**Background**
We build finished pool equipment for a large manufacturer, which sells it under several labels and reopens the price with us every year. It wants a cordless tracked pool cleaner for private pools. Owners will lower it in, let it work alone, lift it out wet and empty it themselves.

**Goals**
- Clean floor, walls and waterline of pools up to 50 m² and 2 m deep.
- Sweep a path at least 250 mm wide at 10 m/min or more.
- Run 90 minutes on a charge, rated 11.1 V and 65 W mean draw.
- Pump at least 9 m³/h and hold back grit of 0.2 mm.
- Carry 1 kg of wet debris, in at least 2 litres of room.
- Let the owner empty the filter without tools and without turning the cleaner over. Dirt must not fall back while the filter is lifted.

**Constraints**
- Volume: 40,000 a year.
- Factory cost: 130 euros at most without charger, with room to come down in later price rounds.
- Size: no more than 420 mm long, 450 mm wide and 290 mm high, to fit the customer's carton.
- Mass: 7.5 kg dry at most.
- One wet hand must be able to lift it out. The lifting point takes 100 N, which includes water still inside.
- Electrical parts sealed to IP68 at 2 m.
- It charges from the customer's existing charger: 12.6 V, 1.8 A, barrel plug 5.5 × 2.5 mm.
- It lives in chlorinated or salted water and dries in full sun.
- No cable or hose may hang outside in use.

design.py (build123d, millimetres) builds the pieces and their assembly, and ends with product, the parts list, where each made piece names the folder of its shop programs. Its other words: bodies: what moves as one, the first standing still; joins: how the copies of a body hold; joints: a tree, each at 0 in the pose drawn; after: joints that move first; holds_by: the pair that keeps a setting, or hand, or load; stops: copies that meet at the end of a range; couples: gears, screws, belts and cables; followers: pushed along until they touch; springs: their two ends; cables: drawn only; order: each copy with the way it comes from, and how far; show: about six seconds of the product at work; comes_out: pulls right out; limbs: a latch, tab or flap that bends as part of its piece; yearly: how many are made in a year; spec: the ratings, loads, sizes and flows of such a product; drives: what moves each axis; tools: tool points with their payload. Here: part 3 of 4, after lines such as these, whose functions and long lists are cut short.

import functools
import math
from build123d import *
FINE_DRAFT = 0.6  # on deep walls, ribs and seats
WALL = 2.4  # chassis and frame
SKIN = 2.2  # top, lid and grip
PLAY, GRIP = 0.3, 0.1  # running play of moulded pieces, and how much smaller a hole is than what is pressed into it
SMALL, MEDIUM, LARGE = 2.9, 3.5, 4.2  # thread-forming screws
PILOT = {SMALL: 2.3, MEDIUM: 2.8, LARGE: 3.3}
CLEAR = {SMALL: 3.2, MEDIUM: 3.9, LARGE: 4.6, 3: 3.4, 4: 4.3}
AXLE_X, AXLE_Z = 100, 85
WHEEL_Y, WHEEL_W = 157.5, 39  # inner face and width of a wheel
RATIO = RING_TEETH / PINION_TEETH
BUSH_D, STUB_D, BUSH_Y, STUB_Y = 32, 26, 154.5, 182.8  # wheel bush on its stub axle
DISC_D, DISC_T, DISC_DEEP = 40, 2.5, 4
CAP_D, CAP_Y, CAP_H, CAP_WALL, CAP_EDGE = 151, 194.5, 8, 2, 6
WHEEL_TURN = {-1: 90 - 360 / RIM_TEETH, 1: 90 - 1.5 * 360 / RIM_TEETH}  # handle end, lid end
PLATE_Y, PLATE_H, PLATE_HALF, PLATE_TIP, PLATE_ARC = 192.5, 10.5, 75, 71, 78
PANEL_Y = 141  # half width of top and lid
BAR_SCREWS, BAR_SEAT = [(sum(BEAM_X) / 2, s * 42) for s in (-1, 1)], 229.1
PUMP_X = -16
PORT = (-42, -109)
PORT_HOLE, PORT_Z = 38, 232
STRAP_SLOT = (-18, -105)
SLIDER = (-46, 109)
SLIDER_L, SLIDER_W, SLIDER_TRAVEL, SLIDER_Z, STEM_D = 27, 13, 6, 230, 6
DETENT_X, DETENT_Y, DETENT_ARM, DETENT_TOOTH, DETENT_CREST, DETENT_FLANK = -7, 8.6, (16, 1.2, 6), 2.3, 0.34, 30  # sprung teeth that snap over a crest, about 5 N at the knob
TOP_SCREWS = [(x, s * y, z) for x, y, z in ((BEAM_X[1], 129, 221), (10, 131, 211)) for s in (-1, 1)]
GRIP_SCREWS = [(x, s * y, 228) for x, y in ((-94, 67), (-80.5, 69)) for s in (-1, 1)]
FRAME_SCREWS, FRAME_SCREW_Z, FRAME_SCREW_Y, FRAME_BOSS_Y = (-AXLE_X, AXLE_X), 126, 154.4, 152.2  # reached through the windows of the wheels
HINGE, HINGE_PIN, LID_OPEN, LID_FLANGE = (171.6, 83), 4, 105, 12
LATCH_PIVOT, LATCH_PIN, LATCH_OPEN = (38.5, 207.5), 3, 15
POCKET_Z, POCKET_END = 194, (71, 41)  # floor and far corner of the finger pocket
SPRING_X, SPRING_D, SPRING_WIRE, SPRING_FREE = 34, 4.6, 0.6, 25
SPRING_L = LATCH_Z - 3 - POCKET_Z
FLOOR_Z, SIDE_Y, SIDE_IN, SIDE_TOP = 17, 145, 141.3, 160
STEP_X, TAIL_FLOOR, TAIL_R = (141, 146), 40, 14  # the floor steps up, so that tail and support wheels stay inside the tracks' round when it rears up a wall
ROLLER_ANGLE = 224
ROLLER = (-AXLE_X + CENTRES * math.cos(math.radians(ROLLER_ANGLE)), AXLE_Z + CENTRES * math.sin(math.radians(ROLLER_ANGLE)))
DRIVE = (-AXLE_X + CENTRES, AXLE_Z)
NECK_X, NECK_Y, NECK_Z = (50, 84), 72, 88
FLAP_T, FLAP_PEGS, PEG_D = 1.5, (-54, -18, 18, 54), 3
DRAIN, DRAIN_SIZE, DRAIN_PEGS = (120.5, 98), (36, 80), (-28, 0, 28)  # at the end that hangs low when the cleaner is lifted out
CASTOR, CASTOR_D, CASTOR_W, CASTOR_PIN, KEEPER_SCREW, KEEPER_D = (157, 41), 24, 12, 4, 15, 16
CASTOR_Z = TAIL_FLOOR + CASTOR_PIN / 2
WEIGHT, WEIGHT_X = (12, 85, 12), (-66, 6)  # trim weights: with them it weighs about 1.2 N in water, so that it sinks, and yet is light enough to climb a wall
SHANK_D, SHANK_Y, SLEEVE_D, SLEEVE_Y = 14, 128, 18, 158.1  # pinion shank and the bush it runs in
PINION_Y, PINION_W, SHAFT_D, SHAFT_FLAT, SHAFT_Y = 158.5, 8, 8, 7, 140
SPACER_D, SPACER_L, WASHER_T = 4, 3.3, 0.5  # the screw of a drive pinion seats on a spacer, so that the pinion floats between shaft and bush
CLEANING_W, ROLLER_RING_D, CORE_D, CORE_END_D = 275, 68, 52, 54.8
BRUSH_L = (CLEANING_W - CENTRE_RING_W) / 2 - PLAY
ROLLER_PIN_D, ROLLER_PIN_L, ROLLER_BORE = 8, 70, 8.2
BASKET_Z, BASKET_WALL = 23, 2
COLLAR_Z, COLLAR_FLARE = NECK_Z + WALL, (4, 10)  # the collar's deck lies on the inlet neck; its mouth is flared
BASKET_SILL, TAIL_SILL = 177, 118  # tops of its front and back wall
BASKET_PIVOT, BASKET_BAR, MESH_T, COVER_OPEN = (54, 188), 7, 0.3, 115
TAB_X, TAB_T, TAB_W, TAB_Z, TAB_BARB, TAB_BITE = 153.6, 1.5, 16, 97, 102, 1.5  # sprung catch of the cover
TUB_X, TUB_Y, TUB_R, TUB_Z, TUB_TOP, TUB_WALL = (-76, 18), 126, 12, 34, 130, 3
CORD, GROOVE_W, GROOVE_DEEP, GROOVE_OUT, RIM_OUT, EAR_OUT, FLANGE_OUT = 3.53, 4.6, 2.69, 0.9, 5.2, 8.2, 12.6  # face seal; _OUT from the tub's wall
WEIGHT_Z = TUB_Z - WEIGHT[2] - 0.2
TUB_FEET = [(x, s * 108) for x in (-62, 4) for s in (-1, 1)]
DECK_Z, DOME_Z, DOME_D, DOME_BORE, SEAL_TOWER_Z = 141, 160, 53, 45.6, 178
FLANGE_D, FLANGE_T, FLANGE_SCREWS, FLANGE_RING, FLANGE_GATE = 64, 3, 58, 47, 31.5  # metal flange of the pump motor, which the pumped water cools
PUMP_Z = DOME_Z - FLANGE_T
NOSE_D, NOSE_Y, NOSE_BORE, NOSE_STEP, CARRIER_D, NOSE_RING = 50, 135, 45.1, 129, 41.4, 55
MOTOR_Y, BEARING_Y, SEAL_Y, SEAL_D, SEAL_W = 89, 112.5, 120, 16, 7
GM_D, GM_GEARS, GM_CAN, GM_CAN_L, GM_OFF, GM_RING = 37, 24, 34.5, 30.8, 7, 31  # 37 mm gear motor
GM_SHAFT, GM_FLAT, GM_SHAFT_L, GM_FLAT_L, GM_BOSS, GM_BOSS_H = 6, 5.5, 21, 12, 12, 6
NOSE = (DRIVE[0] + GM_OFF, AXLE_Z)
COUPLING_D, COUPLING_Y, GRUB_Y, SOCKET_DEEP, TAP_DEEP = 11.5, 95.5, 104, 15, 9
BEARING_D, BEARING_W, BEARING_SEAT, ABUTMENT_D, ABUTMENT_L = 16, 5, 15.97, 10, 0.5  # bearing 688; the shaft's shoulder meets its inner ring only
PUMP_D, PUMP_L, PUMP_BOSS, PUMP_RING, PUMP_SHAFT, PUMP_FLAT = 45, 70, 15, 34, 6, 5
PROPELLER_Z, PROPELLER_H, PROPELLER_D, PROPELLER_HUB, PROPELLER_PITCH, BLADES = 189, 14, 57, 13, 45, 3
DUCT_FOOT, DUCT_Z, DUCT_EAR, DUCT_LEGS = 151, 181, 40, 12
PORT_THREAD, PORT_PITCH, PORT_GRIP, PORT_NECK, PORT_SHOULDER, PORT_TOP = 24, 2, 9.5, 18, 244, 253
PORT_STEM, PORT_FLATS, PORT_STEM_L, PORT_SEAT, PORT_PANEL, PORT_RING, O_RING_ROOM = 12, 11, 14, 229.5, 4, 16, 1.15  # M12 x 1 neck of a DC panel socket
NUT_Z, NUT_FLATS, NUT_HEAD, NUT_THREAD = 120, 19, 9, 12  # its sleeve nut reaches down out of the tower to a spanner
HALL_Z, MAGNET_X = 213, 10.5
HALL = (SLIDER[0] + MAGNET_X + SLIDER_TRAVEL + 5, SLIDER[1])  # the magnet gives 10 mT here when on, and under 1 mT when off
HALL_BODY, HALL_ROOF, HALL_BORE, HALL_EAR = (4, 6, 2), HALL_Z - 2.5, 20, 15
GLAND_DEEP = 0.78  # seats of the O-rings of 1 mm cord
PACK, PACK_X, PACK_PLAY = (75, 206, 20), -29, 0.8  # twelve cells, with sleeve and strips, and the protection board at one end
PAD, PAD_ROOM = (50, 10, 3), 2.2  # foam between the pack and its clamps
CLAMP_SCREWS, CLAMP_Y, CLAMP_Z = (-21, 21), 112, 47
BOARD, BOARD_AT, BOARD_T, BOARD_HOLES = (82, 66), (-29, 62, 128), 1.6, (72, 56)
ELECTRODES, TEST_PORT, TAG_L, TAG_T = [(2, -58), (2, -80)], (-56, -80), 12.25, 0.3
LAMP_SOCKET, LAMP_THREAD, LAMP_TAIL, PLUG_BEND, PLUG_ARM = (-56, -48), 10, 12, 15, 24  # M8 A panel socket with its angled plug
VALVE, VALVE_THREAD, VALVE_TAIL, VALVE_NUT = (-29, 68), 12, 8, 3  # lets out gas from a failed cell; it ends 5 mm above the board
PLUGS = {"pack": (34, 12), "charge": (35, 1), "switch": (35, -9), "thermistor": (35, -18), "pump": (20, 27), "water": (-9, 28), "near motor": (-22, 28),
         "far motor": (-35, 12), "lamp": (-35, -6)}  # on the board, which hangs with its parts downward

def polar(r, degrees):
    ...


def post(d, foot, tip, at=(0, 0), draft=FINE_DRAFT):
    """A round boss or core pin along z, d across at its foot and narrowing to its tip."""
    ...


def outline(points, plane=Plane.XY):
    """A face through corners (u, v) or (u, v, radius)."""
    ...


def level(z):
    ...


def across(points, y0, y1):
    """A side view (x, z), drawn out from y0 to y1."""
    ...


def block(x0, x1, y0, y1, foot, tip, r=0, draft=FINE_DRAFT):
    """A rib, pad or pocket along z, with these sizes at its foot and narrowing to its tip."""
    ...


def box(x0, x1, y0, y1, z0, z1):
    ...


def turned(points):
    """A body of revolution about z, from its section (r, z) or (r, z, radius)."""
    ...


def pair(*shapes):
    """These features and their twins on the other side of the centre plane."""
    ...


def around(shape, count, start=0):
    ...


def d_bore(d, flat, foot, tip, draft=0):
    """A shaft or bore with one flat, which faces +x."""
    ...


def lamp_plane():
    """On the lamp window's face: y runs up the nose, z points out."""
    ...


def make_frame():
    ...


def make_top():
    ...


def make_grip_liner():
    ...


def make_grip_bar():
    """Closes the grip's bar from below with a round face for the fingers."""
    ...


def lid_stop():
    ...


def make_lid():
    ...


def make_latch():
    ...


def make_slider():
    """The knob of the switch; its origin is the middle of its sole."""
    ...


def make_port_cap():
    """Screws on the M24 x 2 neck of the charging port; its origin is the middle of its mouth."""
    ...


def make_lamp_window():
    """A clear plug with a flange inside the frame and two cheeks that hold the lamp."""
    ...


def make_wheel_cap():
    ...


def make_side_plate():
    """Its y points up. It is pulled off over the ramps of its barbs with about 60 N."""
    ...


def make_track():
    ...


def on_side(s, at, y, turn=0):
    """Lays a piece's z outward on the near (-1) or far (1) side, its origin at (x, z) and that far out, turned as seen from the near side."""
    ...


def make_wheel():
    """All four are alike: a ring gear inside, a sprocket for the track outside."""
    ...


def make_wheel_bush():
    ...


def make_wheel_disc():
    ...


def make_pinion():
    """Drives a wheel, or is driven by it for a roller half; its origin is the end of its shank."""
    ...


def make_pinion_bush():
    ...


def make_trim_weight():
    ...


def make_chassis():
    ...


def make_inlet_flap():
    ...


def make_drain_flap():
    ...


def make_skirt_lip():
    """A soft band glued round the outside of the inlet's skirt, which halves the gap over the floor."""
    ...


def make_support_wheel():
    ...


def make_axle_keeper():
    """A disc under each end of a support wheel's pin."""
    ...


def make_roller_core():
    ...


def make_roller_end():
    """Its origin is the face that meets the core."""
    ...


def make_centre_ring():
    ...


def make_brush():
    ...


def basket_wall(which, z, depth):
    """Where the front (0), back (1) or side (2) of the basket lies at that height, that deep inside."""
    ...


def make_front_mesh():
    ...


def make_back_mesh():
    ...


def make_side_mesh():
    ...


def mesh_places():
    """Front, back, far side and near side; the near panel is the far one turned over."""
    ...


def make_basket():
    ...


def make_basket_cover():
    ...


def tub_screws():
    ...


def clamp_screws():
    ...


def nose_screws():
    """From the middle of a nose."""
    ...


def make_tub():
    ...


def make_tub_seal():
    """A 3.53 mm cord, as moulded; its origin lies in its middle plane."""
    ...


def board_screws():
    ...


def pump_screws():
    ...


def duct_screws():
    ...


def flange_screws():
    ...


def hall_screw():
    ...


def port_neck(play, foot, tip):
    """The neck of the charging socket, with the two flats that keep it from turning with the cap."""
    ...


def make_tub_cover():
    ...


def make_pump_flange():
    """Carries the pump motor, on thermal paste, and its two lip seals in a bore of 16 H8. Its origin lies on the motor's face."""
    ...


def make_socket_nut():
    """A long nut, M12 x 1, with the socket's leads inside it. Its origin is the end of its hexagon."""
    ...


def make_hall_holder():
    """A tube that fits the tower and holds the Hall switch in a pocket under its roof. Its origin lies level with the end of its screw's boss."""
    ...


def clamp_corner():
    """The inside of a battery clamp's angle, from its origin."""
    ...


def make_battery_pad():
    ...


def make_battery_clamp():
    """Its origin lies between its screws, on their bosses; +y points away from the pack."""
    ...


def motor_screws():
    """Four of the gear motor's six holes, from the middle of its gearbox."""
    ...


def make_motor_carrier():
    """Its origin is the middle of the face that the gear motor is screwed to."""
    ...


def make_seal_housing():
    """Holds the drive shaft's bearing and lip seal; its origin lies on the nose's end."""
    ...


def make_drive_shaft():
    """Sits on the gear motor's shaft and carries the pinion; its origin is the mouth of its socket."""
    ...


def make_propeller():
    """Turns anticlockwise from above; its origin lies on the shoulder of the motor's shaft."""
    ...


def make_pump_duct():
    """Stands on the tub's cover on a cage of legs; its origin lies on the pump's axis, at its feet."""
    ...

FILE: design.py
def make_magnet_holder():
    """Keyed to the slider's stem; its origin lies on the stem's end. Its two sprung arms are the switch's detent."""
    (length, thick, high), x, y = DETENT_ARM, DETENT_X, DETENT_Y
    root = x + length
    arm = [(root + 2.4, 4), (root + 2.4, y, 1.5), (x + 2, y), (x, y + DETENT_TOOTH, 0.8), (x - 2, y), (x - 2, y - thick), (root, y - thick, 0.7), (root, 4)]
    with BuildPart() as holder:
        add([post(10.9, 0, 7 - SKIN - PLAY), block(-5.5, MAGNET_X + 4.7, -5.5, 5.5, 0, -2, 5.4, 0), post(9, -2, -6, (MAGNET_X, 0))])
        add(pair(Solid.extrude(outline(arm, level(-high / 2)), (0, 0, high))))
        add([d_bore(STEM_D + 0.1, STEM_D - 0.6, 3.4, 0, FINE_DRAFT), post(STEM_D + 0.1, 3.4, 5, draft=-FINE_DRAFT), post(CLEAR[SMALL], 0, -2, draft=0), post(6.15, -6, -3, (MAGNET_X, 0), 0)], mode=Mode.SUBTRACT)
    return holder.part


def make_control_board():
    with BuildPart() as board:
        with BuildSketch():
            RectangleRounded(*BOARD, 3)
            with GridLocations(*BOARD_HOLES, 2, 2):
                Circle(CLEAR[SMALL] / 2, mode=Mode.SUBTRACT)
        extrude(amount=BOARD_T)
    return board.part


def make_latch_spring():
    with BuildPart() as spring:
        with BuildSketch():
            Circle(SPRING_D / 2)
            Circle(SPRING_D / 2 - SPRING_WIRE, mode=Mode.SUBTRACT)
        extrude(amount=SPRING_L)
    return spring.part


# Bought pieces


def make_gear_motor():
    end, middle = -GM_GEARS - GM_CAN_L, (0, -GM_OFF)
    with BuildPart() as motor:
        add([post(GM_D, 0, -GM_GEARS, middle, 0), post(GM_CAN, -GM_GEARS, end, middle, 0)])
        fillet(motor.edges().group_by(Axis.Z)[0], 2)
        add([post(GM_BOSS, 0, GM_BOSS_H, draft=0), post(10, end, end - 2.5, middle, 0), *(box(x - 0.25, x + 0.25, -GM_OFF - 1.5, 1.5 - GM_OFF, end, end - 6) for x in (-11, 11))])
        add([post(GM_SHAFT + 0.06, -GM_BOSS_H, GM_BOSS_H, draft=0), *(post(3, 0, -4, at, 0) for at in gear_motor_holes())], mode=Mode.SUBTRACT)
    return motor.part


def gear_motor_holes():
    return [(x, y - GM_OFF) for x, y in (polar(GM_RING / 2, 30 + 60 * k) for k in range(6))]


def make_gear_motor_shaft():
    with BuildPart() as shaft:
        add(post(GM_SHAFT, 0.1 - GM_BOSS_H, GM_SHAFT_L, draft=0))
        chamfer(shaft.edges().group_by(Axis.Z)[-1], 0.5)
        add(box(GM_FLAT - GM_SHAFT / 2, 5, -5, 5, GM_SHAFT_L - GM_FLAT_L, GM_SHAFT_L), mode=Mode.SUBTRACT)
    return shaft.part

def make_pump_motor():
    with BuildPart() as motor:
        add(post(PUMP_D, 0, -PUMP_L, draft=0))
        fillet(motor.edges().filter_by(GeomType.CIRCLE), 1.5)
        add([post(PUMP_BOSS, 0, 3.5, draft=0), post(PUMP_BOSS, -PUMP_L, -PUMP_L - 3.5, draft=0), *(box(x - 0.3, x + 0.3, -2.4, 2.4, -PUMP_L, -PUMP_L - 7) for x in (-16, 16))])
        add([post(PUMP_SHAFT + 0.06, 4, -20, draft=0), *(post(4, 0, -7, (0, s * PUMP_RING / 2), 0) for s in (-1, 1))], mode=Mode.SUBTRACT)
    return motor.part


def make_pump_shaft():
    seat = PROPELLER_Z - PUMP_Z
    with BuildPart() as shaft:
        add([post(PUMP_SHAFT, -19.9, seat, draft=0), d_bore(PUMP_SHAFT, PUMP_FLAT, seat, seat + PROPELLER_H)])
        add(post(3, seat + PROPELLER_H, seat + PROPELLER_H - TAP_DEEP, draft=0), mode=Mode.SUBTRACT)
    return shaft.part


def make_pack():
    with BuildPart() as pack:
        Box(*PACK, align=(Align.CENTER, Align.CENTER, Align.MIN))
        fillet(pack.edges().filter_by(Axis.Y), 6)
    return pack.part


def make_lip_seal(d):
    """Its air side lies on z = 0."""
    r, out, w = d / 2, SEAL_D / 2 + 0.12, SEAL_W
    with BuildPart() as seal:
        add(turned([(out - 0.3, 0), (out, 0.7), (out, w - 0.7), (out - 0.3, w), (out - 1.1, w), (out - 1.1, 2), (r + 1.9, 2), (r + 2.1, w - 0.4), (r + 1.4, w - 0.4), (r - 0.25, 5), (r + 1.3, 2), (r + 1.4, 0)]))
    return seal.part


def make_ring(bore, outside, width):
    with BuildPart() as ring:
        with BuildSketch():
            Circle(outside / 2)
            Circle(bore / 2, mode=Mode.SUBTRACT)
        extrude(amount=width)
    return ring.part


def make_o_ring(bore, cord):
    with BuildPart() as ring:
        Torus((bore + cord) / 2, cord / 2)
    return ring.part


def make_pin(d, length):
    with BuildPart() as pin:
        add(post(d, 0, length, draft=0))
        chamfer(pin.edges().filter_by(GeomType.CIRCLE), min(d / 10, length / 15))
    return pin.part


def make_screw(d, length):
    """A pan head with a cross recess; thread-forming screws end in a point."""
    head, high = {SMALL: (5.5, 2.41), MEDIUM: (6.6, 2.9), LARGE: (8, 3.49), 3: (5.6, 2.4), 4: (8, 3.1)}[d]
    point, end = (0.8 * d, 0.1 * d) if d in PILOT else (0.12 * d, 0.38 * d)
    with BuildPart() as screw:
        add(turned([(0, -length), (end, -length), (d / 2, point - length), (d / 2, 0), (head / 2, 0), (head / 2, high, 0.4 * high), (0, high)]))
        slot = across([(-0.3 * head, high), (0.3 * head, high), (0.1 * head, 0.3 * high), (-0.1 * head, 0.3 * high)], -0.12 * d, 0.12 * d)
        add([slot, slot.rotate(Axis.Z, 90)], mode=Mode.SUBTRACT)
    return screw.part


def make_set_screw():
    with BuildPart() as screw:
        add(turned([(0, -3), (1.15, -3), (1.5, -2.65), (1.5, 0), (0, 0)]))
        with BuildSketch():
            RegularPolygon(0.75, 6, major_radius=False)
        extrude(amount=-1.2, mode=Mode.SUBTRACT)
    return screw.part


def make_nut(d, flats, high):
    with BuildPart() as nut:
        with BuildSketch():
            RegularPolygon(flats / 2, 6, major_radius=False)
            Circle(d / 2, mode=Mode.SUBTRACT)
        extrude(amount=high)
    return nut.part


def make_solder_tag():
    with BuildPart() as tag:
        with BuildSketch():
            Circle(3.5)
            with Locations((TAG_L / 2, 0)):
                SlotCenterToCenter(TAG_L, 3.5)
            Circle(CLEAR[4] / 2, mode=Mode.SUBTRACT)
            with Locations((TAG_L, 0)):
                Circle(0.8, mode=Mode.SUBTRACT)
        extrude(amount=TAG_T)
    return tag.part


def make_insert():
    with BuildPart() as insert:
        add(post(5, 0, -6, draft=0))
        add(post(4, 0, -6, draft=0), mode=Mode.SUBTRACT)
    return insert.part


def make_lamp_socket():
    """M8 A panel socket; its origin lies under its flange."""
    with BuildPart() as socket:
        add([post(13, 0, 3, draft=0), post(LAMP_THREAD, 0, -LAMP_TAIL, draft=0), *around(post(1.4, -LAMP_TAIL, -LAMP_TAIL - 3, (1.75, 0), 0), 4, 45)])
        add(post(8, 3, -4, draft=0), mode=Mode.SUBTRACT)
    return socket.part


def make_relief_valve():
    """Drawn shut; its origin lies under its flange."""
    with BuildPart() as valve:
        add([post(17, 0, 6, draft=0), post(VALVE_THREAD, 0, -VALVE_TAIL, draft=0)])
        add(post(8, -VALVE_TAIL, 1, draft=0), mode=Mode.SUBTRACT)
    return valve.part


def make_lamp_plug():
    """It sits in the socket and shares its origin; its lead leaves to -x."""
    with BuildPart() as plug:
        add([post(8, -3.5, 3, draft=0), post(10, 3, 7.5, draft=0), post(12.5, 7.5, PLUG_BEND + 6.5, draft=0)])
        add(Solid.make_cylinder(5.5, PLUG_ARM, Plane((0, 0, PLUG_BEND), z_dir=(-1, 0, 0))))
    return plug.part


def make_socket():
    """DC barrel jack 5.5 x 2.5: an M12 x 1 neck, a flange with a groove, an M24 x 2 barrel for the cap. Its origin lies on the tower."""
    flange, shoulder, top, r = PORT_Z - PORT_SEAT, PORT_SHOULDER - PORT_SEAT, PORT_TOP - PORT_SEAT, PORT_RING / 2
    with BuildPart() as socket:
        add(turned([(0, 0), (r, 0), (r, O_RING_ROOM), (r + 2, O_RING_ROOM), (r + 2, 0), (13.2, 0), (13.2, flange), (PORT_THREAD / 2, flange), (PORT_THREAD / 2, flange + PORT_GRIP - 3),
                    (10.8, flange + PORT_GRIP - 3), (10.8, shoulder), (PORT_NECK / 2, shoulder), (PORT_NECK / 2, top, 0.8), (0, top)]))
        add([port_neck(0, 0, -PORT_STEM_L), *(box(-1.1, 1.1, y - 0.2, y + 0.2, -PORT_STEM_L, -PORT_STEM_L - 4.5) for y in (0, 4))])
        add(post(6.3, top, top - 10, draft=0) - post(2.45, top - 1, top - 10, draft=0), mode=Mode.SUBTRACT)
    return socket.part


def make_module(x, y, z):
    """A potted lamp or Hall switch, hanging from z = 0."""
    with BuildPart() as module:
        Box(x, y, z, align=(Align.CENTER, Align.CENTER, Align.MAX))
    return module.part


SIDES = {"near": -1, "far": 1}
FLIP = Rot(180, 0, 0)


def axle(end):
    return end * AXLE_X, AXLE_Z


def pinion_turn(angle):
    """A pinion at that angle round the driven wheel, in mesh with its ring gear."""
    return angle + (WHEEL_TURN[-1] - angle) * RATIO


def on_wheels(y):
    return [on_side(s, axle(end), y, WHEEL_TURN[end]) for s in SIDES.values() for end in (-1, 1)]


def on_stubs(y):
    return [on_side(s, axle(end), y) for s in SIDES.values() for end in (-1, 1)]


def on_drives(y, turning=True):
    return [on_side(s, DRIVE, y, pinion_turn(0) * turning) for s in SIDES.values()]


def on_rollers(y, turning=True):
    return [on_side(s, ROLLER, y, pinion_turn(ROLLER_ANGLE) * turning) for s in SIDES.values()]


def on_noses(y):
    return [on_side(s, NOSE, y) for s in SIDES.values()]


def on_clamps():
    return [Pos(PACK_X, s * CLAMP_Y, CLAMP_Z) * Rot(0, 0, 90 - s * 90) for s in SIDES.values()]


def pad_places():
    """Under a clamp's lip, and on its upright."""
    edge, top = clamp_corner()
    return [Pos(0, edge - 6.5 - PAD[1] / 2, top) * FLIP, Pos(0, edge - 0.1, PAD[1] / 2) * Rot(90, 0, 0)]


def at_level(points, z):
    return [Pos(*p[:2], z) for p in points]


def castors():
    return [(CASTOR[0], s * CASTOR[1]) for s in SIDES.values()]


def keeper_screws():
    return [(x, y + s * KEEPER_SCREW) for x, y in castors() for s in (-1, 1)]


if __name__ == "__main__":
    wheel, cap, bush, disc, plate, track = make_wheel(), make_wheel_cap(), make_wheel_bush(), make_wheel_disc(), make_side_plate(), make_track()
    pinion, pinion_bush, core, brush, roller_end = make_pinion(), make_pinion_bush(), make_roller_core(), make_brush(), make_roller_end()
    motor, motor_shaft, carrier, housing, shaft = make_gear_motor(), make_gear_motor_shaft(), make_motor_carrier(), make_seal_housing(), make_drive_shaft()
    clamp, drain, castor, keeper, side_mesh, weight = make_battery_clamp(), make_drain_flap(), make_support_wheel(), make_axle_keeper(), make_side_mesh(), make_trim_weight()
    pad = make_battery_pad()
    small, small_long, medium, medium_long, large = make_screw(SMALL, 9.5), make_screw(SMALL, 13), make_screw(MEDIUM, 9.5), make_screw(MEDIUM, 13), make_screw(LARGE, 13)
    m3_short, m3, m4_short, m4, grub, m4_nut = make_screw(3, 6), make_screw(3, 10), make_screw(4, 8), make_screw(4, 12), make_set_screw(), make_nut(4, 7, 3.2)
    shaft_seal, pump_seal, nose_ring, screw_ring = make_lip_seal(SHAFT_D), make_lip_seal(PUMP_SHAFT), make_o_ring(42, 2), make_o_ring(4, 1)
    inner_ring, outer_ring = make_ring(SHAFT_D, 10.6, BEARING_W), make_ring(10.7, BEARING_D, BEARING_W)
    hinge_pin, stop_pin, cover_pin, castor_pin, tag = make_pin(HINGE_PIN, 20), make_pin(HINGE_PIN, 16), make_pin(LATCH_PIN, 10), make_pin(CASTOR_PIN, 24), make_solder_tag()
    meshes, pump_face, stem_end = mesh_places(), Pos(PUMP_X, 0, PUMP_Z), Pos(*SLIDER, SLIDER_Z - 7)
    sealed_screws = at_level(pump_screws(), DOME_Z) + at_level([TEST_PORT], DECK_Z)
    assembly = Compound(children=[
        Location() * make_chassis(),  # Chassis-1
        Location() * make_frame(),  # Frame-1
        Location() * make_top(),  # Top-1
        Location() * make_grip_liner(),  # Grip liner-1
        Location() * make_grip_bar(),  # Grip bar-1
        Location() * make_lid(),  # Lid-1
        *[on_side(s, HINGE, PANEL_Y - 5.5) * hinge_pin for s in SIDES.values()],  # Hinge pin
        *[on_side(s, lid_stop(), FRAME_BOSS_Y - 16) * stop_pin for s in SIDES.values()],  # Stop pin
        Location() * make_latch(),  # Latch-1
        on_side(1, LATCH_PIVOT, -60) * make_pin(LATCH_PIN, 120),  # Latch pin-1
        Pos(SPRING_X, 0, POCKET_Z) * make_latch_spring(),  # Latch spring-1
        Pos(*SLIDER, SLIDER_Z) * make_slider(),  # Slider-1
        stem_end * make_magnet_holder(),  # Magnet holder-1
        stem_end * Pos(MAGNET_X, 0, -6) * make_pin(6, 3),  # Magnet-1
        Pos(*PORT, PORT_Z) * make_port_cap(),  # Port cap-1
        Pos(*PORT, PORT_SHOULDER + O_RING_ROOM / 2) * make_o_ring(PORT_NECK, 1.5),  # Port seal-1
        lamp_plane().location * make_lamp_window(),  # Lamp window-1
        lamp_plane().location * Pos(0, 0, -4.5) * make_module(8, 30, 5),  # Lamp-1
        *[place * wheel for place in on_wheels(WHEEL_Y)],  # Wheel
        *[place * cap for place in on_wheels(CAP_Y)],  # Wheel cap
        *[place * bush for place in on_stubs(BUSH_Y)],  # Wheel bush
        *[place * disc for place in on_stubs(STUB_Y)],  # Wheel disc
        *[place * large for place in on_stubs(STUB_Y + DISC_T - DISC_DEEP)],  # Axle screw
        *[on_side(s, (0, AXLE_Z), WHEEL_Y) * track for s in SIDES.values()],  # Track
        *[on_side(s, (0, AXLE_Z), PLATE_Y, 90 + s * 90) * plate for s in SIDES.values()],  # Side plate
        *[place * pinion for place in on_drives(SHANK_Y) + on_rollers(SHANK_Y)],  # Pinion
        *[place * pinion_bush for place in on_drives(SLEEVE_Y, False) + on_rollers(SLEEVE_Y, False)],  # Pinion bush
        *[place * make_ring(3.1, SPACER_D, SPACER_L) for place in on_drives(SHAFT_Y)],  # Pinion spacer
        *[place * make_ring(3.2, 7, WASHER_T) for place in on_drives(SHAFT_Y + SPACER_L) + on_rollers(SHAFT_Y + 3)],  # Pinion washer
        *[place * m3 for place in on_drives(SHAFT_Y + SPACER_L + WASHER_T) + [Pos(PUMP_X, 0, PROPELLER_Z + PROPELLER_H + 2.5)]],  # Shaft screw
        *[place * small_long for place in on_rollers(SHAFT_Y + 3 + WASHER_T)],  # Roller screw
        *[place * core for place in on_rollers(CLEANING_W / 2 - BRUSH_L)],  # Roller core
        *[place * brush for place in on_rollers(CLEANING_W / 2 - BRUSH_L)],  # Brush
        *[place * roller_end for place in on_rollers(CLEANING_W / 2)],  # Roller end
        on_rollers(0)[0] * make_centre_ring(),  # Centre ring-1
        on_rollers(-ROLLER_PIN_L / 2)[0] * make_pin(ROLLER_PIN_D, ROLLER_PIN_L),  # Roller pin-1
        *[Pos(*at, CASTOR_Z) * Rot(90, 0, 0) * castor for at in castors()],  # Support wheel
        *[Pos(*at, CASTOR_Z) * Rot(90, 0, 0) * Pos(0, 0, -12) * castor_pin for at in castors()],  # Support pin
        *[place * keeper for place in at_level(keeper_screws(), TAIL_FLOOR)],  # Axle keeper
        *[place * FLIP * small for place in at_level(keeper_screws(), TAIL_FLOOR - WALL)],  # Keeper screw
        Pos(NECK_X[0] + 6.5, 0, COLLAR_Z) * FLIP * make_inlet_flap(),  # Inlet flap-1
        Location() * make_skirt_lip(),  # Skirt lip-1
        *[Pos(DRAIN[0] - DRAIN_SIZE[0] / 2 + 5, s * DRAIN[1], FLOOR_Z) * drain for s in SIDES.values()],  # Drain flap
        *[Pos(x, 0, WEIGHT_Z) * weight for x in WEIGHT_X],  # Trim weight
        Location() * make_basket(),  # Basket-1
        meshes[0] * make_front_mesh(),  # Front mesh-1
        meshes[1] * make_back_mesh(),  # Back mesh-1
        *[place * side_mesh for place in meshes[2:]],  # Side mesh
        Location() * make_basket_cover(),  # Basket cover-1
        *[on_side(s, BASKET_PIVOT, basket_wall(2, BASKET_PIVOT[1], -3) - 10) * cover_pin for s in SIDES.values()],  # Cover pin
        Location() * make_tub(),  # Tub-1
        Pos(0, 0, TUB_TOP - GROOVE_DEEP / 2) * make_tub_seal(),  # Tub seal-1
        Location() * make_tub_cover(),  # Tub cover-1
        *[place * medium_long for place in at_level(tub_screws(), TUB_TOP + TUB_WALL)],  # Tub screw
        *[place * FLIP * large for place in at_level(TUB_FEET, FLOOR_Z)],  # Foot screw
        Pos(PACK_X, 0, TUB_Z + TUB_WALL) * make_pack(),  # Battery pack-1
        *[place * clamp for place in on_clamps()],  # Battery clamp
        *[place * spot * pad for place in on_clamps() for spot in pad_places()],  # Battery pad
        *[place * medium for place in at_level(clamp_screws(), CLAMP_Z + WALL)],  # Clamp screw
        *[place * Rot(0, 0, 90) * motor for place in on_drives(MOTOR_Y, False)],  # Gear motor
        *[place * motor_shaft for place in on_drives(MOTOR_Y)],  # Gear motor shaft
        *[place * shaft for place in on_drives(COUPLING_Y)],  # Drive shaft
        *[place * Pos(GM_FLAT - GM_SHAFT / 2 + 3, 0, 0) * Rot(0, 90, 0) * grub for place in on_drives(GRUB_Y)],  # Set screw
        *[place * carrier for place in on_noses(MOTOR_Y)],  # Motor carrier
        *[place * Pos(*at) * m3_short for place in on_noses(MOTOR_Y + TUB_WALL) for at in motor_screws()],  # Motor screw
        *[place * housing for place in on_noses(NOSE_Y)],  # Seal housing
        *[place * inner_ring for place in on_drives(BEARING_Y)],  # Bearing inner ring
        *[place * outer_ring for place in on_drives(BEARING_Y, False)],  # Bearing outer ring
        *[place * shaft_seal for place in on_drives(SEAL_Y, False)],  # Shaft seal
        *[place * nose_ring for place in on_noses(NOSE_Y - 1.7)],  # Nose seal
        *[place * Pos(*at) * small for place in on_noses(NOSE_Y + 2.5) for at in nose_screws()],  # Housing screw
        pump_face * make_pump_motor(),  # Pump motor-1
        pump_face * make_pump_shaft(),  # Pump shaft-1
        pump_face * make_pump_flange(),  # Pump flange-1
        pump_face * Pos(0, 0, O_RING_ROOM / 2) * make_o_ring(FLANGE_RING, 1.5),  # Flange seal-1
        *[place * small_long for place in at_level(flange_screws(), DOME_Z)],  # Flange screw
        *[Pos(PUMP_X, 0, SEAL_TOWER_Z - 0.5 - k * SEAL_W) * pump_seal for k in (2, 1)],  # Pump seal
        *[place * m4_short for place in sealed_screws],  # Sealed screw
        *[place * m4 for place in at_level(ELECTRODES, DECK_Z)],  # Electrode
        *[place * Pos(0, 0, -GLAND_DEEP / 2) * screw_ring for place in sealed_screws + at_level(ELECTRODES, DECK_Z)],  # Screw seal
        *[place * Rot(0, 0, 180) * tag for place in at_level(ELECTRODES, DECK_Z - TUB_WALL - TAG_T)],  # Solder tag
        *[place * m4_nut for place in at_level(ELECTRODES, DECK_Z - TUB_WALL - TAG_T - 3.2)],  # Electrode nut
        Pos(*TEST_PORT, DECK_Z - 8) * FLIP * make_insert(),  # Test port-1
        Pos(PUMP_X, 0, PROPELLER_Z) * make_propeller(),  # Propeller-1
        Pos(PUMP_X, 0, DUCT_FOOT) * make_pump_duct(),  # Pump duct-1
        *[place * small for place in at_level(duct_screws(), DUCT_FOOT + WALL)],  # Duct screw
        Pos(*PORT, PORT_SEAT) * make_socket(),  # Charging socket-1
        Pos(*PORT, PORT_SEAT + O_RING_ROOM / 2) * make_o_ring(PORT_RING, 1.5),  # Socket seal-1
        Pos(*PORT, NUT_Z) * make_socket_nut(),  # Socket nut-1
        Pos(*HALL, TUB_TOP) * make_hall_holder(),  # Hall holder-1
        Pos(*HALL, HALL_ROOF - 0.2) * make_module(*HALL_BODY),  # Hall switch-1
        Pos(*hall_screw(), TUB_TOP - 2) * FLIP * small,  # Holder screw-1
        Pos(*LAMP_SOCKET, DECK_Z) * make_lamp_socket(),  # Lamp socket-1
        Pos(*LAMP_SOCKET, DECK_Z - GLAND_DEEP / 2) * make_o_ring(LAMP_THREAD, 1),  # Lamp socket seal-1
        Pos(*LAMP_SOCKET, DECK_Z - TUB_WALL - 2.5) * make_nut(LAMP_THREAD, 12, 2.5),  # Lamp socket nut-1
        Pos(*LAMP_SOCKET, DECK_Z) * make_lamp_plug(),  # Lamp plug-1
        Pos(*VALVE, DECK_Z) * make_relief_valve(),  # Relief valve-1
        Pos(*VALVE, DECK_Z - GLAND_DEEP / 2) * make_o_ring(VALVE_THREAD, 1),  # Valve seal-1
        Pos(*VALVE, DECK_Z - TUB_WALL - VALVE_NUT) * make_nut(VALVE_THREAD, 16, VALVE_NUT),  # Valve nut-1
        Pos(*BOARD_AT) * FLIP * make_control_board(),  # Control board-1
        *[place * FLIP * small for place in at_level(board_screws(), BOARD_AT[2] - BOARD_T)],  # Board screw
        stem_end * Pos(0, 0, -2) * FLIP * small,  # Slider screw-1
        *[Pos(x, y, z - 2) * FLIP * small for x, y, z in GRIP_SCREWS] + [place * FLIP * small for place in at_level(BAR_SCREWS, BAR_SEAT)],  # Grip screw
        *[Pos(x, y, z - WALL) * FLIP * medium for x, y, z in TOP_SCREWS],  # Top screw
        *[on_side(s, (x, FRAME_SCREW_Z), FRAME_SCREW_Y) * medium for s in SIDES.values() for x in FRAME_SCREWS],  # Frame screw
    ])

GREY, DARK, ORANGE, WHITE = "#b6b7bf plastic", "#1b1f1f plastic", "#e08424 plastic", "#e8e8e4 plastic"
UP, DOWN = [0, 0, 1], [0, 0, -1]
GEAR_MOTOR, PUMP_MOTOR = "gear motor 37 mm, 70:1, 12 V, 188 rpm free, 0.5 N m at 1.5 A", "brushed pump motor 45 mm, 12 V 45 W, 3000 rpm, stainless shaft, with thermal cut-out"


def made(name, material, finish, **more):
    return {name: {"folder": name.lower().replace(" ", "_"), "material": material, "finish": finish, **more}}


def stainless(bought, *names):
    return {name: {"bought": bought, "material": "stainless steel 316", "finish": "stainless steel"} for name in names}


def thread(male, d, pitch, start, end):
    return {"male": male, "d": d, "pitch": pitch, "from": list(start), "to": list(end)}


def copies(name, *numbers):
    return [f"{name}-{n}" for n in numbers]


def several(name, count):
    return copies(name, *range(1, count + 1))


def put(names, way=None, travel=40, **more):
    return {"put": [names] if isinstance(names, str) else names, **({"from": way, "travel": travel} if way else {}), **more}


def group(name, *steps):
    return {"group": name, "steps": list(steps)}


def hinge(name, at, s=0, y=WHEEL_Y, on="chassis", **more):
    return {"name": name, "type": "hinge", "on": on, "moves": name, "at": [at[0], s * y, at[1]], "axis": [0, 1, 0], **more}


def drive_steps(side, n):
    """A gear motor with its shaft and carrier, and the housing that seals it, both built aside."""
    out, (x, z) = [0, SIDES[side], 0], polar(1, pinion_turn(0))
    return [group(f"{side} motor", put([f"Gear motor-{n}", f"Gear motor shaft-{n}"]), put(f"Drive shaft-{n}", out), put(f"Set screw-{n}", [x, 0, z], 15),
                  put(f"Motor carrier-{n}", out, 60), put(copies("Motor screw", *range(4 * n - 3, 4 * n + 1)), out, 55)),
            group(f"{side} seal", put(f"Seal housing-{n}"), put([f"Bearing outer ring-{n}", f"Bearing inner ring-{n}"], [0, -out[1], 0], 15),
                  put(f"Shaft seal-{n}", out, 25), put(f"Nose seal-{n}", [0, -out[1], 0], 30)),
            put(f"@{side} motor", out, 115), put(f"@{side} seal", out), put(copies("Housing screw", *range(4 * n - 3, 4 * n + 1)), out, 25)]


def side_steps(side, n):
    out, two = [0, SIDES[side], 0], (2 * n - 1, 2 * n)
    return [put(copies("Frame screw", *two), out, 45), put(copies("Pinion bush", n, n + 2), out), put(copies("Pinion", n, n + 2), out, 60),
            put(f"Pinion spacer-{n}", out, 45), put(copies("Pinion washer", n, n + 2), out, 45), put([f"Shaft screw-{n}", f"Roller screw-{n}"], out, 55), put(copies("Wheel bush", *two), out), put(copies("Wheel", *two), out, 45),
            put(f"Track-{n}", out, 45), put(copies("Wheel disc", *two), out), put(copies("Axle screw", *two), out), put(copies("Wheel cap", *two), out), put(f"Side plate-{n}", out, 70)]


def plug(name, shift=(0, 0)):
    """Where a lead leaves the board."""
    x, y = PLUGS[name]
    return BOARD_AT[0] + x + shift[0], BOARD_AT[1] - y + shift[1], BOARD_AT[2] - BOARD_T


def lead(d, colour, start, *way):
    return {"d": d, "finish": f"{colour} plastic", "through": [["chassis", list(p), list(along)] for p, along in ((start, DOWN), *way)]}


def leads():
    """Those from the tub to the cover have loops of 200 mm and more, so that they are plugged with the cover lying beside the tub."""
    out, pack, pump, terminal = [], TUB_Z + TUB_WALL + PACK[2], PUMP_Z - PUMP_L - 7, MOTOR_Y - GM_GEARS - GM_CAN_L - 6
    back, left, right = lamp_plane().from_local_coords((0, 0, -9.5)), (0, -1, 0), (0, 1, 0)
    for e, colour in ((1, "red"), (-1, "black")):
        a, b, x = plug("pack", (0, 2 * e)), plug("pump", (2 * e, 0)), -66 + 1.2 * e
        lane = PACK_X + 33 + 1.6 * e
        out += [lead(2.6, colour, a, ((lane, 68, 98), right), ((lane, 112, 86), DOWN), ((lane, 80, 76), left), ((lane, 20, 76), left), ((lane + 3, -40, 74), left), ((lane, -62, pack), DOWN)),
                lead(2.2, colour, b, ((*b[:2], 84), DOWN), ((PUMP_X + 2 + 8 * e, 18, 65), (0.5 * e, -1, 0)), ((PUMP_X + 16 * e, 0, pump), UP)),
                lead(1.5, colour, plug("far motor", (0, 1.25 * e)), ((x, 66, 102), right), ((x, 112, 88), DOWN), ((x, 80, 70), left), ((x, 30, 72), left),
                     ((-54, 10, AXLE_Z - 3 + 9 * e), (1, 0, 0.3)), ((NOSE[0], terminal, AXLE_Z + 11 * e), right)),
                lead(1.5, colour, plug("near motor", (1.25 * e, 0)), ((-58 + 1.2 * e, 14, 108), (-0.4, -1, -0.2)), ((x, -50, 102), left), ((x, -112, 88), DOWN), ((x, -80, 70), right), ((x, -30, 72), right),
                     ((-54, -10, AXLE_Z - 3 + 9 * e), (1, 0, 0.3)), ((NOSE[0], -terminal, AXLE_Z + 11 * e), left)),
                lead(1.5, colour, plug("charge", (0, 1.25 * e)), ((11.5, 40, 108 + e), left), ((11.5, -20, 110 + e), left), ((-16, -84, 110 + e), (-1, -0.8, 0)),
                     ((PORT[0] + e, PORT[1], NUT_Z), UP), ((PORT[0], PORT[1] + 2 - 2 * e, PORT_SEAT - PORT_STEM_L - 4.5), UP))]
    for e, colour in ((-1, "red"), (0, "yellow"), (1, "black")):
        out.append(lead(1, colour, plug("switch", (0, 2 * e)), ((-8, 92 + 1.6 * e, 112), (-1, 1, 0)), ((HALL[0] + 1.3 * e, HALL[1], 128), UP), ((HALL[0] + 1.3 * e, HALL[1], HALL_ROOF - 0.2 - HALL_BODY[2]), UP)))
    for k, at in enumerate(ELECTRODES):
        out.append(lead(1.2, "yellow", plug("water", (2 * k - 1, 0)), ((-46, 22, 120 + 2 * k), (-0.4, -1, 0)), ((-47, -14, 123 + 2 * k), (0.3, -1, 0)), ((-26, at[1] + 12, 120), (1, -0.9, 0)),
                        ((at[0] - TAG_L + 1.2, at[1], DECK_Z - TUB_WALL - TAG_T), UP)))
    lane, (x, y) = PACK_X + 26, LAMP_SOCKET
    loop = [((x - PLUG_ARM, y, DECK_Z + PLUG_BEND), (-1, 0, 0)), ((-108, -80, 146), (-0.3, -1, -0.3)), ((-130, -100, 134), (-1, 0, -0.4)), ((-145, -60, 126), (0, 1, 0)),
            ((-112, 10, 130), (0.3, 1, 0.2)), ((-104, 28, 143), (0.3, 0, 1)), ((-122, 4, 152), (-1, -0.4, 0.3)), (back, lamp_plane().z_dir)]  # slack to lift the hood and unplug it
    return out + [lead(2, "white", plug("thermistor"), ((lane, 96, 102), (-0.3, 1, -0.3)), ((lane, 114, 82), DOWN), ((lane, 80, 68), left), ((lane + 1, 20, 68), left), ((lane + 1, -40, 68), left), ((lane, -62, pack), DOWN)),
                  lead(3, "black", plug("lamp"), ((-60, 50, 112), left), ((-57, -30, 114), left), ((x, y, DECK_Z - LAMP_TAIL - 3), UP)),
                  {"d": 4, "finish": "black rubber", "through": [["chassis", list(p), list(along)] for p, along in loop]}]


product = {
    "name": "Cordless tracked pool cleaner",
    "yearly": 40000,
    "pieces": {
        **made("Chassis", "ABS", "#2a2d2e plastic"), **made("Frame", "ASA", DARK), **made("Top", "ASA", GREY), **made("Grip liner", "ASA", GREY), **made("Grip bar", "ASA", GREY), **made("Lid", "ASA", GREY),
        **made("Latch", "ASA", ORANGE), **made("Latch spring", "stainless steel 304", "stainless steel"), **made("Slider", "ASA", ORANGE), **made("Magnet holder", "ABS", WHITE),
        **made("Port cap", "PC", "clear", threads=[thread(False, PORT_THREAD, PORT_PITCH, (0, 0, 0), (0, 0, PORT_GRIP))]), **made("Lamp window", "PC", "clear"),
        **made("Wheel", "ABS", DARK), **made("Wheel cap", "ASA", GREY), **made("Wheel bush", "acetal (POM)", WHITE), **made("Wheel disc", "acetal (POM)", WHITE),
        **made("Track", "TPU", "#1d2222 rubber"), **made("Side plate", "ASA", GREY), **made("Pinion", "acetal (POM)", WHITE), **made("Pinion bush", "HDPE", WHITE),
        **made("Roller core", "ABS", DARK), **made("Brush", "TPE", "#3a3e44 rubber"), **made("Roller end", "ABS", WHITE), **made("Centre ring", "acetal (POM)", WHITE),
        **made("Support wheel", "acetal (POM)", DARK), **made("Axle keeper", "acetal (POM)", DARK), **made("Inlet flap", "silicone", "grey rubber"), **made("Drain flap", "silicone", "black rubber"),
        **made("Skirt lip", "TPU", "black rubber"),
        **made("Basket", "PP", "#c9cacc plastic"), **made("Basket cover", "PP", "#c9cacc plastic"),
        **made("Front mesh", "fabric", "white"), **made("Back mesh", "fabric", "white"), **made("Side mesh", "fabric", "white"),  # woven polyester with 180 micron openings, drawn as a closed sheet
        **made("Tub", "PC-ABS", "#55585c plastic"),
        **made("Tub cover", "PC-ABS", "#c9cac4 plastic"),
        **made("Tub seal", "silicone", "red rubber"), **made("Battery clamp", "ABS", DARK), **made("Motor carrier", "PBT-GF30", DARK), **made("Seal housing", "PBT-GF30", DARK),
        **made("Drive shaft", "stainless steel 316", "stainless steel"), **made("Propeller", "PP-GF30", DARK), **made("Pump duct", "ABS", "#2a2d2e plastic"),
        **made("Control board", "FR4", "green"), **made("Trim weight", "stainless steel 316", "stainless steel"),
        **made("Pump flange", "aluminium A380", "black paint"), **made("Hall holder", "ABS", WHITE), **made("Battery pad", "foam", "black foam"),
        **made("Socket nut", "PBT-GF30", DARK, threads=[thread(False, PORT_STEM, 1, (0, 0, PORT_SEAT - PORT_PANEL - NUT_Z), (0, 0, PORT_SEAT - PORT_PANEL - NUT_Z - NUT_THREAD))]),
        "Gear motor": {"bought": GEAR_MOTOR, "material": "steel", "finish": "zinc steel", "grams": 188, "threads": [thread(False, 3, 0.5, (*at, 0), (*at, -4)) for at in gear_motor_holes()]},
        "Gear motor shaft": {"bought": GEAR_MOTOR, "material": "steel", "finish": "steel", "grams": 7},
        "Pump motor": {"bought": PUMP_MOTOR, "material": "steel", "finish": "zinc steel", "grams": 445, "threads": [thread(False, 4, 0.7, (0, y, 0), (0, y, -7)) for _, y in pump_screws()]},
        "Pump shaft": {"bought": PUMP_MOTOR, "material": "stainless steel 316", "finish": "stainless steel", "grams": 15,
                       "threads": [thread(False, 3, 0.5, (0, 0, PROPELLER_Z + PROPELLER_H - PUMP_Z), (0, 0, PROPELLER_Z + PROPELLER_H - PUMP_Z - TAP_DEEP))]},
        "Battery pack": {"bought": "lithium-ion battery pack 3S4P 18650, 11.1 V 12 Ah, with protection board and thermistor", "material": "cells in PVC sleeve", "finish": "blue plastic", "grams": 636},

        "Charging socket": {"bought": "sealed charging jack 5.5 x 2.5 for a screw cap, 24 V 5 A, IP68", "material": "pa6, glass-filled", "finish": WHITE, "grams": 14,
                            "threads": [thread(True, PORT_STEM, 1, (0, 0, -PORT_STEM_L), (0, 0, 0)),
                                        thread(True, PORT_THREAD, PORT_PITCH, (0, 0, PORT_Z - PORT_SEAT), (0, 0, PORT_Z - PORT_SEAT + PORT_GRIP - 3))]},
        "Socket seal": {"bought": "ORING 16x1.5", "material": "rubber EPDM"}, "Lamp socket seal": {"bought": "ORING 10x1", "material": "rubber EPDM"},
        "Flange seal": {"bought": "ORING 47x1.5", "material": "rubber EPDM"},
        "Hall switch": {"bought": "micropower Hall switch on leads, open drain, on above 5 mT, off below 2 mT, 3.3 to 24 V, 6 uA", "material": "epoxy", "finish": "black plastic", "grams": 0.2},
        "Lamp socket": {"bought": "panel socket M8 A, 4 pins, IP68, 30 V 3 A", "material": "stainless steel 316", "finish": "stainless steel", "grams": 6,
                        "threads": [thread(True, LAMP_THREAD, 0.75, (0, 0, -LAMP_TAIL), (0, 0, 0)), thread(False, 8, 1, (0, 0, -4), (0, 0, 3))]},
        "Lamp socket nut": {"bought": "panel nut M10 x 0.75", "material": "brass", "finish": "nickel", "grams": 1, "threads": [thread(False, LAMP_THREAD, 0.75, (0, 0, 0), (0, 0, 2.5))]},
        "Lamp plug": {"bought": "angled cable plug M8 A, 4 pins, IP68, 30 V 3 A", "material": "TPU", "finish": "black plastic", "grams": 6, "threads": [thread(True, 8, 1, (0, 0, -3.5), (0, 0, 3))]},
        "Relief valve": {"bought": "pressure relief valve M12 x 1, 8 mm bore, opens outward at 0.3 bar, IP68", "material": "stainless steel 316", "finish": "stainless steel", "grams": 12,
                         "threads": [thread(True, VALVE_THREAD, 1, (0, 0, -VALVE_TAIL), (0, 0, 0))]},
        "Valve seal": {"bought": "ORING 12x1", "material": "rubber EPDM"},
        "Valve nut": {"bought": "panel nut M12 x 1", "material": "brass", "finish": "nickel", "grams": 3, "threads": [thread(False, VALVE_THREAD, 1, (0, 0, 0), (0, 0, VALVE_NUT))]},
        "Solder tag": {"bought": "solder tag M4, straight", "material": "brass, tinned", "finish": "tinned", "grams": 0.15},
        "Lamp": {"bought": "potted RGB LED lamp 3.3 V 0.1 W, IP68", "material": "PC", "finish": "white plastic", "grams": 3},
        "Shaft seal": {"bought": "rotary shaft seal 8 x 16 x 7, type A, fkm", "material": "rubber FKM", "finish": "black rubber", "grams": 2.5},
        "Pump seal": {"bought": "rotary shaft seal 6 x 16 x 7, type A, fkm", "material": "rubber FKM", "finish": "black rubber", "grams": 2.8},
        "Nose seal": {"bought": "ORING 42x2", "material": "rubber EPDM"}, "Screw seal": {"bought": "ORING 4x1", "material": "rubber EPDM"}, "Port seal": {"bought": "ORING 18x1.5", "material": "silicone"},
        "Bearing inner ring": {"bought": "BEARING 688"}, "Bearing outer ring": {"bought": "BEARING 688"},
        "Magnet": {"bought": "MAGNET 6x3 epoxy coated"}, "Test port": {"bought": "INSERT M4x6"},
        **stainless("spacer tube 3.1 x 4 x 3.3", "Pinion spacer"), **stainless("ISO7089 M3", "Pinion washer"), **stainless("ISO4026 M3x3 with locking patch", "Set screw"), **stainless("ISO4032 M4", "Electrode nut"),
        **stainless("knurled pin 4 x 20", "Hinge pin"), **stainless("knurled pin 4 x 16", "Stop pin"), **stainless("knurled pin 3 x 120", "Latch pin"), **stainless("knurled pin 3 x 10", "Cover pin"),
        **stainless("ISO2338 4x24", "Support pin"), **stainless("centre-knurled pin 8 x 70", "Roller pin"),
        **stainless("TAPPING 2.9x9.5", "Keeper screw", "Housing screw", "Duct screw", "Board screw", "Slider screw", "Grip screw", "Holder screw"), **stainless("TAPPING 2.9x13", "Roller screw", "Flange screw"),
        **stainless("TAPPING 3.5x9.5", "Clamp screw", "Top screw", "Frame screw"), **stainless("TAPPING 3.5x13", "Tub screw"), **stainless("TAPPING 4.2x13", "Axle screw", "Foot screw"),
        **stainless("ISO7045 M3x6 with locking patch", "Motor screw"), **stainless("ISO7045 M3x10 with locking patch", "Shaft screw"),
        **stainless("ISO7045 M4x8 with locking patch", "Sealed screw"), **stainless("ISO7045 M4x12 with locking patch", "Electrode"),
    },
    "bodies": {
        "chassis": ["Chassis-1"],
        **{name: names for n, side in enumerate(SIDES, 1) for name, names in {
            f"{side} wheel": [f"Wheel-{2 * n - 1}", f"Wheel cap-{2 * n - 1}"], f"{side} idler": [f"Wheel-{2 * n}", f"Wheel cap-{2 * n}"],
            f"{side} pinion": [f"{piece}-{n}" for piece in ("Pinion", "Pinion spacer", "Pinion washer", "Shaft screw", "Drive shaft", "Set screw", "Gear motor shaft", "Bearing inner ring")],
            f"{side} roller": [f"Pinion-{n + 2}", f"Pinion washer-{n + 2}", *(f"{piece}-{n}" for piece in ("Roller screw", "Roller end", "Roller core", "Brush")), *(["Centre ring-1", "Roller pin-1"] if n == 1 else [])],
            f"{side} support wheel": [f"Support wheel-{n}"]}.items()},
        "propeller": ["Propeller-1", "Pump shaft-1", "Shaft screw-3"],
        "lid": ["Lid-1", "Latch pin-1", "Latch spring-1"], "latch": ["Latch-1"],
        "slider": ["Slider-1", "Magnet holder-1", "Magnet-1", "Slider screw-1"], "port cap": ["Port cap-1"],
        "basket": ["Basket-1", "Inlet flap-1", "Front mesh-1", "Back mesh-1", *several("Side mesh", 2), *several("Cover pin", 2)], "basket cover": ["Basket cover-1"],
    },
    "joins": [
        *([f"Wheel cap-{n}", f"Wheel-{n}", "snap"] for n in range(1, 5)), *([name, "Chassis-1", "snap"] for name in (*several("Side plate", 2), *several("Drain flap", 2))), ["Inlet flap-1", "Basket-1", "snap"],
        *([name, "Chassis-1", "press"] for name in several("Stop pin", 2)), *([name, "Frame-1", "press"] for name in several("Hinge pin", 2)), ["Latch pin-1", "Lid-1", "press"],
        *([name, "Basket-1", "press"] for name in several("Cover pin", 2)), *([name, "Basket-1", "overmould"] for name in ("Front mesh-1", "Back mesh-1", *several("Side mesh", 2))),
        *([f"{piece}-{n}", f"Seal housing-{n}", "press"] for n in (1, 2) for piece in ("Shaft seal", "Bearing outer ring")),
        *([f"Bearing inner ring-{n}", f"Drive shaft-{n}", "press"] for n in (1, 2)),  # a push fit by hand
        ["Test port-1", "Tub cover-1", "press"],  # melted in from the dry side
        *([name, "Pump flange-1", "press"] for name in several("Pump seal", 2)), ["Roller pin-1", "Centre ring-1", "press"], ["Magnet-1", "Magnet holder-1", "glue"],
        *([f"Battery pad-{n}", f"Battery clamp-{(n + 1) // 2}", "glue"] for n in range(1, 5)),  # self-adhesive
        ["Skirt lip-1", "Chassis-1", "glue"], ["Hall switch-1", "Hall holder-1", "glue"], ["Lamp window-1", "Frame-1", "glue"], ["Lamp-1", "Lamp window-1", "glue"],
    ],
    "joints": [
        *(joint for side, s in SIDES.items() for joint in (hinge(f"{side} wheel", axle(-1), s), hinge(f"{side} idler", axle(1), s), hinge(f"{side} pinion", DRIVE, s, BEARING_Y),
                                                           hinge(f"{side} roller", ROLLER, s, SIDE_Y), hinge(f"{side} support wheel", (CASTOR[0], CASTOR_Z), s, CASTOR[1]))),
        {"name": "propeller", "type": "hinge", "on": "chassis", "moves": "propeller", "at": [PUMP_X, 0, DOME_Z], "axis": UP},
        hinge("lid", HINGE, range=[0, LID_OPEN], after={"latch": -LATCH_OPEN}, holds_by=["Latch-1", "Top-1"]),
        hinge("latch", LATCH_PIVOT, on="lid", range=[-LATCH_OPEN, 0]),
        {"name": "slider", "type": "slide", "on": "chassis", "moves": "slider", "at": [*SLIDER, SLIDER_Z], "axis": [1, 0, 0], "range": [0, SLIDER_TRAVEL], "holds_by": ["Magnet holder-1", "Top-1"]},
        {"name": "port cap", "type": "screw", "on": "chassis", "moves": "port cap", "at": [*PORT, PORT_Z], "axis": UP, "pitch": PORT_PITCH, "range": [0, 2160], "comes_out": True},
        {"name": "basket", "type": "slide", "on": "chassis", "moves": "basket", "at": [sum(NECK_X) / 2, 0, BASKET_Z], "axis": UP, "range": [0, 250], "comes_out": True, "holds_by": "hand",
         "after": {"latch": -LATCH_OPEN, "lid": LID_OPEN}},
        hinge("basket cover", BASKET_PIVOT, on="basket", range=[-COVER_OPEN, 0], after={"latch": -LATCH_OPEN, "lid": LID_OPEN, "basket": 250, "cover catch": 10}, holds_by=["Basket cover-1", "Basket-1"]),
    ],
    "stops": [{"joint": "lid", "at": 0, "between": ["Lid-1", "Frame-1"]}, {"joint": "lid", "at": LID_OPEN, "between": ["Lid-1", "Stop pin-1"]},
              {"joint": "latch", "at": 0, "between": ["Latch-1", "Lid-1"]}, {"joint": "basket", "at": 0, "between": ["Basket-1", "Chassis-1"]},
              {"joint": "basket cover", "at": -COVER_OPEN, "between": ["Basket cover-1", "Basket-1"]},
              *({"joint": "slider", "at": at, "between": ["Slider-1", "Top-1"]} for at in (0, SLIDER_TRAVEL))],
    "couples": [couple for n, side in enumerate(SIDES, 1) for couple in (
        {"follows": f"{side} pinion", "drive": f"{side} wheel", "ratio": RATIO, "between": [f"Pinion-{n}", f"Wheel-{2 * n - 1}"]},
        {"follows": f"{side} roller", "drive": f"{side} wheel", "ratio": RATIO, "between": [f"Pinion-{n + 2}", f"Wheel-{2 * n - 1}"]},
        {"follows": f"{side} idler", "drive": f"{side} wheel", "between": [f"Wheel-{2 * n}", f"Wheel-{2 * n - 1}"], "belt": f"Track-{n}"})],
    # Held at 8.9 V, a gear motor makes 110 rpm at 0.5 N m: 23 rpm at the wheel and 11 m/min of track. The roller takes 0.1 N m of it; the rest, through 66:14 at 90%, is 1.7 N m, of which the bushes take 0.15.
    # The peaks are those of the board's limits, 2 A and 5 A. The propeller sweeps 18 m3/h at 2775 rpm, and slips to about 10.
    "drives": [*({"joint": f"{side} wheel", "by": [f"Gear motor-{n}", f"Gear motor shaft-{n}"], "rated": 1.5, "peak": 2.4, "speed": 140} for n, side in enumerate(SIDES, 1)),
               {"joint": "propeller", "by": ["Pump motor-1", "Pump shaft-1"], "rated": 0.1, "peak": 0.14, "speed": 16650}],
    "tools": [{"on": "Basket-1", "at": [105, 0, 70], "payload_kg": 1}],
    "springs": [{"copy": "Latch spring-1", "from": ["lid", [SPRING_X, 0, POCKET_Z]], "to": ["latch", [SPRING_X, 0, POCKET_Z + SPRING_L]]}],
    "limbs": [{"name": "inlet flap", "of": "Inlet flap-1", "box": [[3.5, -NECK_Y, -2], [30, NECK_Y, 0.5]], "at": [NECK_X[0] + 10, 0, COLLAR_Z + FLAP_T], "axis": [0, -1, 0], "range": [0, 70]},
              {"name": "cover catch", "of": "Basket cover-1", "box": [[TAB_X - 0.5, -TAB_W, TAB_Z - 1], [TAB_X + 4, TAB_W, TAIL_SILL - 4]], "at": [TAB_X + TAB_T / 2, 0, TAIL_SILL - 4], "axis": [0, -1, 0], "range": [0, 10]},
              *({"name": f"{side} detent", "of": "Magnet holder-1", "box": [[DETENT_X - 3, min(s * 6.5, s * 12), -4], [DETENT_X + DETENT_ARM[0] - 1, max(s * 6.5, s * 12), 4]],
                 "at": [SLIDER[0] + DETENT_X + DETENT_ARM[0] - 1, SLIDER[1] + s * (DETENT_Y - DETENT_ARM[1] / 2), SLIDER_Z - 7], "axis": [0, 0, s], "range": [0, 6.5]} for side, s in SIDES.items())],
    "followers": [{"joint": f"{side} detent", "between": [f"{side} detent", "Top-1"], "toward": -1} for side in SIDES],
    # Rails: +BATT 11.1 V (9 to 12.6) from the battery through its protection and the 10 A fuse, plug "pack"; DRIVES, 6.4 A rated and 9 A peak, from it through a high-side MOSFET;
    # 3.3 V, 0.3 A, from the buck converter, which DRIVES or the charger feeds. The Hall switch under the slider (plug "switch") works that MOSFET's gate itself: off cuts all drives and the controller, and leaves 6 uA.
    # Pump motor, 4 A, plug "pump": low-side MOSFET with a flyback diode, and a shunt whose comparator chops it at 5 A. Each gear motor, 1.5 A (1.2 A from the battery at 11.1 V), plugs "near motor" and "far motor": a DRV8874 of 0.2 ohm that limits it to 2 A, and is pulsed to hold it at 8.9 V on a fuller battery.
    # The controller reads all three currents, and stops a drive that stays at its limit.
    # Charging socket, 12.6 V 1.8 A, plug "charge": two MOSFETs back to back, open unless the controller sees under 13 V and a pack between 0 and 45 C ("thermistor"). It locks the drives while a charger is there.
    # Two water electrodes ("water") are pulsed through a capacitor, so that no direct current eats them. The inertial sensor is on the board.
    # Lamp: three outputs, plug "lamp", through the M8 socket. The product has no brakes, encoders or emergency stop.
    "cables": [*leads(),
               {"d": 2, "finish": "clear", "through": [["port cap", [PORT[0] + 4.5, PORT[1], PORT_Z + 25.7], [1, 0.2, 0]], ["chassis", [PORT[0] + 18, PORT[1] + 3, PORT_Z + 19], [0.7, 0.1, -1]],
                                                       ["chassis", [*STRAP_SLOT, PORT_Z - 4], DOWN]]}],  # the cap's strap is a moulded band with an eye
    "order": [
        put("Chassis-1"), put("Stop pin-1", [0, -1, 0], 20), put("Stop pin-2", [0, 1, 0], 20), put(several("Drain flap", 2), DOWN, 20), put("Skirt lip-1", DOWN, 20),
        *(step for n in (1, 2) for step in (group(f"support {n}", put(f"Support wheel-{n}"), put(f"Support pin-{n}", [0, 1, 0], 25)), put(f"@support {n}", DOWN, 50))),
        put(several("Axle keeper", 4), DOWN, 35), put(several("Keeper screw", 4), DOWN, 40), put(several("Trim weight", 2), UP, 150),
        group("motor unit",
              put("Tub-1"), put("Battery pack-1", UP, 100),
              *(step for n, s in enumerate(SIDES.values(), 1) for step in (
                  group(f"clamp {n}", put(f"Battery clamp-{n}"), put(f"Battery pad-{2 * n}", [0, -s, 0], 25), put(f"Battery pad-{2 * n - 1}", DOWN, 20)), put(f"@clamp {n}", UP, 90))),
              put(several("Clamp screw", 4), UP, 95),
              *drive_steps("near", 1), *drive_steps("far", 2), put("Tub seal-1", UP, 15),
              group("cover", put("Tub cover-1"), put("Test port-1", DOWN, 20), put(copies("Screw seal", 3, 4, 5), UP, 20),
                    group("pump", put("Pump flange-1"), put("Pump seal-1", UP, 25), put("Pump seal-2", UP, 25), put(several("Screw seal", 2), UP, 20),
                          put(["Pump motor-1", "Pump shaft-1"], DOWN, 55), put(several("Sealed screw", 2), UP), put("Flange seal-1", DOWN, 85)),
                    put("@pump", UP, 85), put(several("Flange screw", 4), UP), put(["Sealed screw-3", *several("Electrode", 2)], UP), put(several("Solder tag", 2), DOWN, 20), put(several("Electrode nut", 2), DOWN, 20),
                    group("jack", put("Charging socket-1"), put("Socket seal-1", DOWN, 20), put("Port seal-1", UP, 20)), put("@jack", UP, 30), put("Socket nut-1", DOWN, 105),
                    put("Lamp socket seal-1", UP, 20), put("Lamp socket-1", UP, 30), put("Lamp socket nut-1", DOWN, 20),
                    put("Valve seal-1", UP, 20), put("Relief valve-1", UP, 30), put("Valve nut-1", DOWN, 20),
                    group("sensor", put("Hall holder-1"), put("Hall switch-1", UP, 15)), put("@sensor", DOWN, 90), put("Holder screw-1", DOWN, 20), put("Control board-1", DOWN, 60), put(several("Board screw", 4), DOWN)),
              put("@cover", UP, 60), put(several("Tub screw", 16), UP), put("Propeller-1", UP, 30), put("Shaft screw-3", UP, 20), put("Pump duct-1", UP, 110), put(several("Duct screw", 2), UP, 70)),
        put("@motor unit", UP, 150), put(several("Foot screw", 4), DOWN, 25), put("Lamp plug-1", UP, 20),
        group("roller", put("Centre ring-1"), put("Roller pin-1", [0, 1, 0], 45),
              *(put(f"{piece}-{n}", [0, s, 0], travel) for n, s in enumerate(SIDES.values(), 1) for piece, travel in (("Roller core", 45), ("Brush", 140), ("Roller end", 20)))),
        put("@roller", DOWN, 100),
        group("filter", put(["Front mesh-1", "Back mesh-1", *several("Side mesh", 2)]), put("Basket-1", DOWN, 200),  # it is moulded over them where they lie
              put("Inlet flap-1", UP, 120), put("Basket cover-1", UP, 100), put("Cover pin-1", [0, -1, 0], 15), put("Cover pin-2", [0, 1, 0], 15)),
        put("@filter", UP, 200),
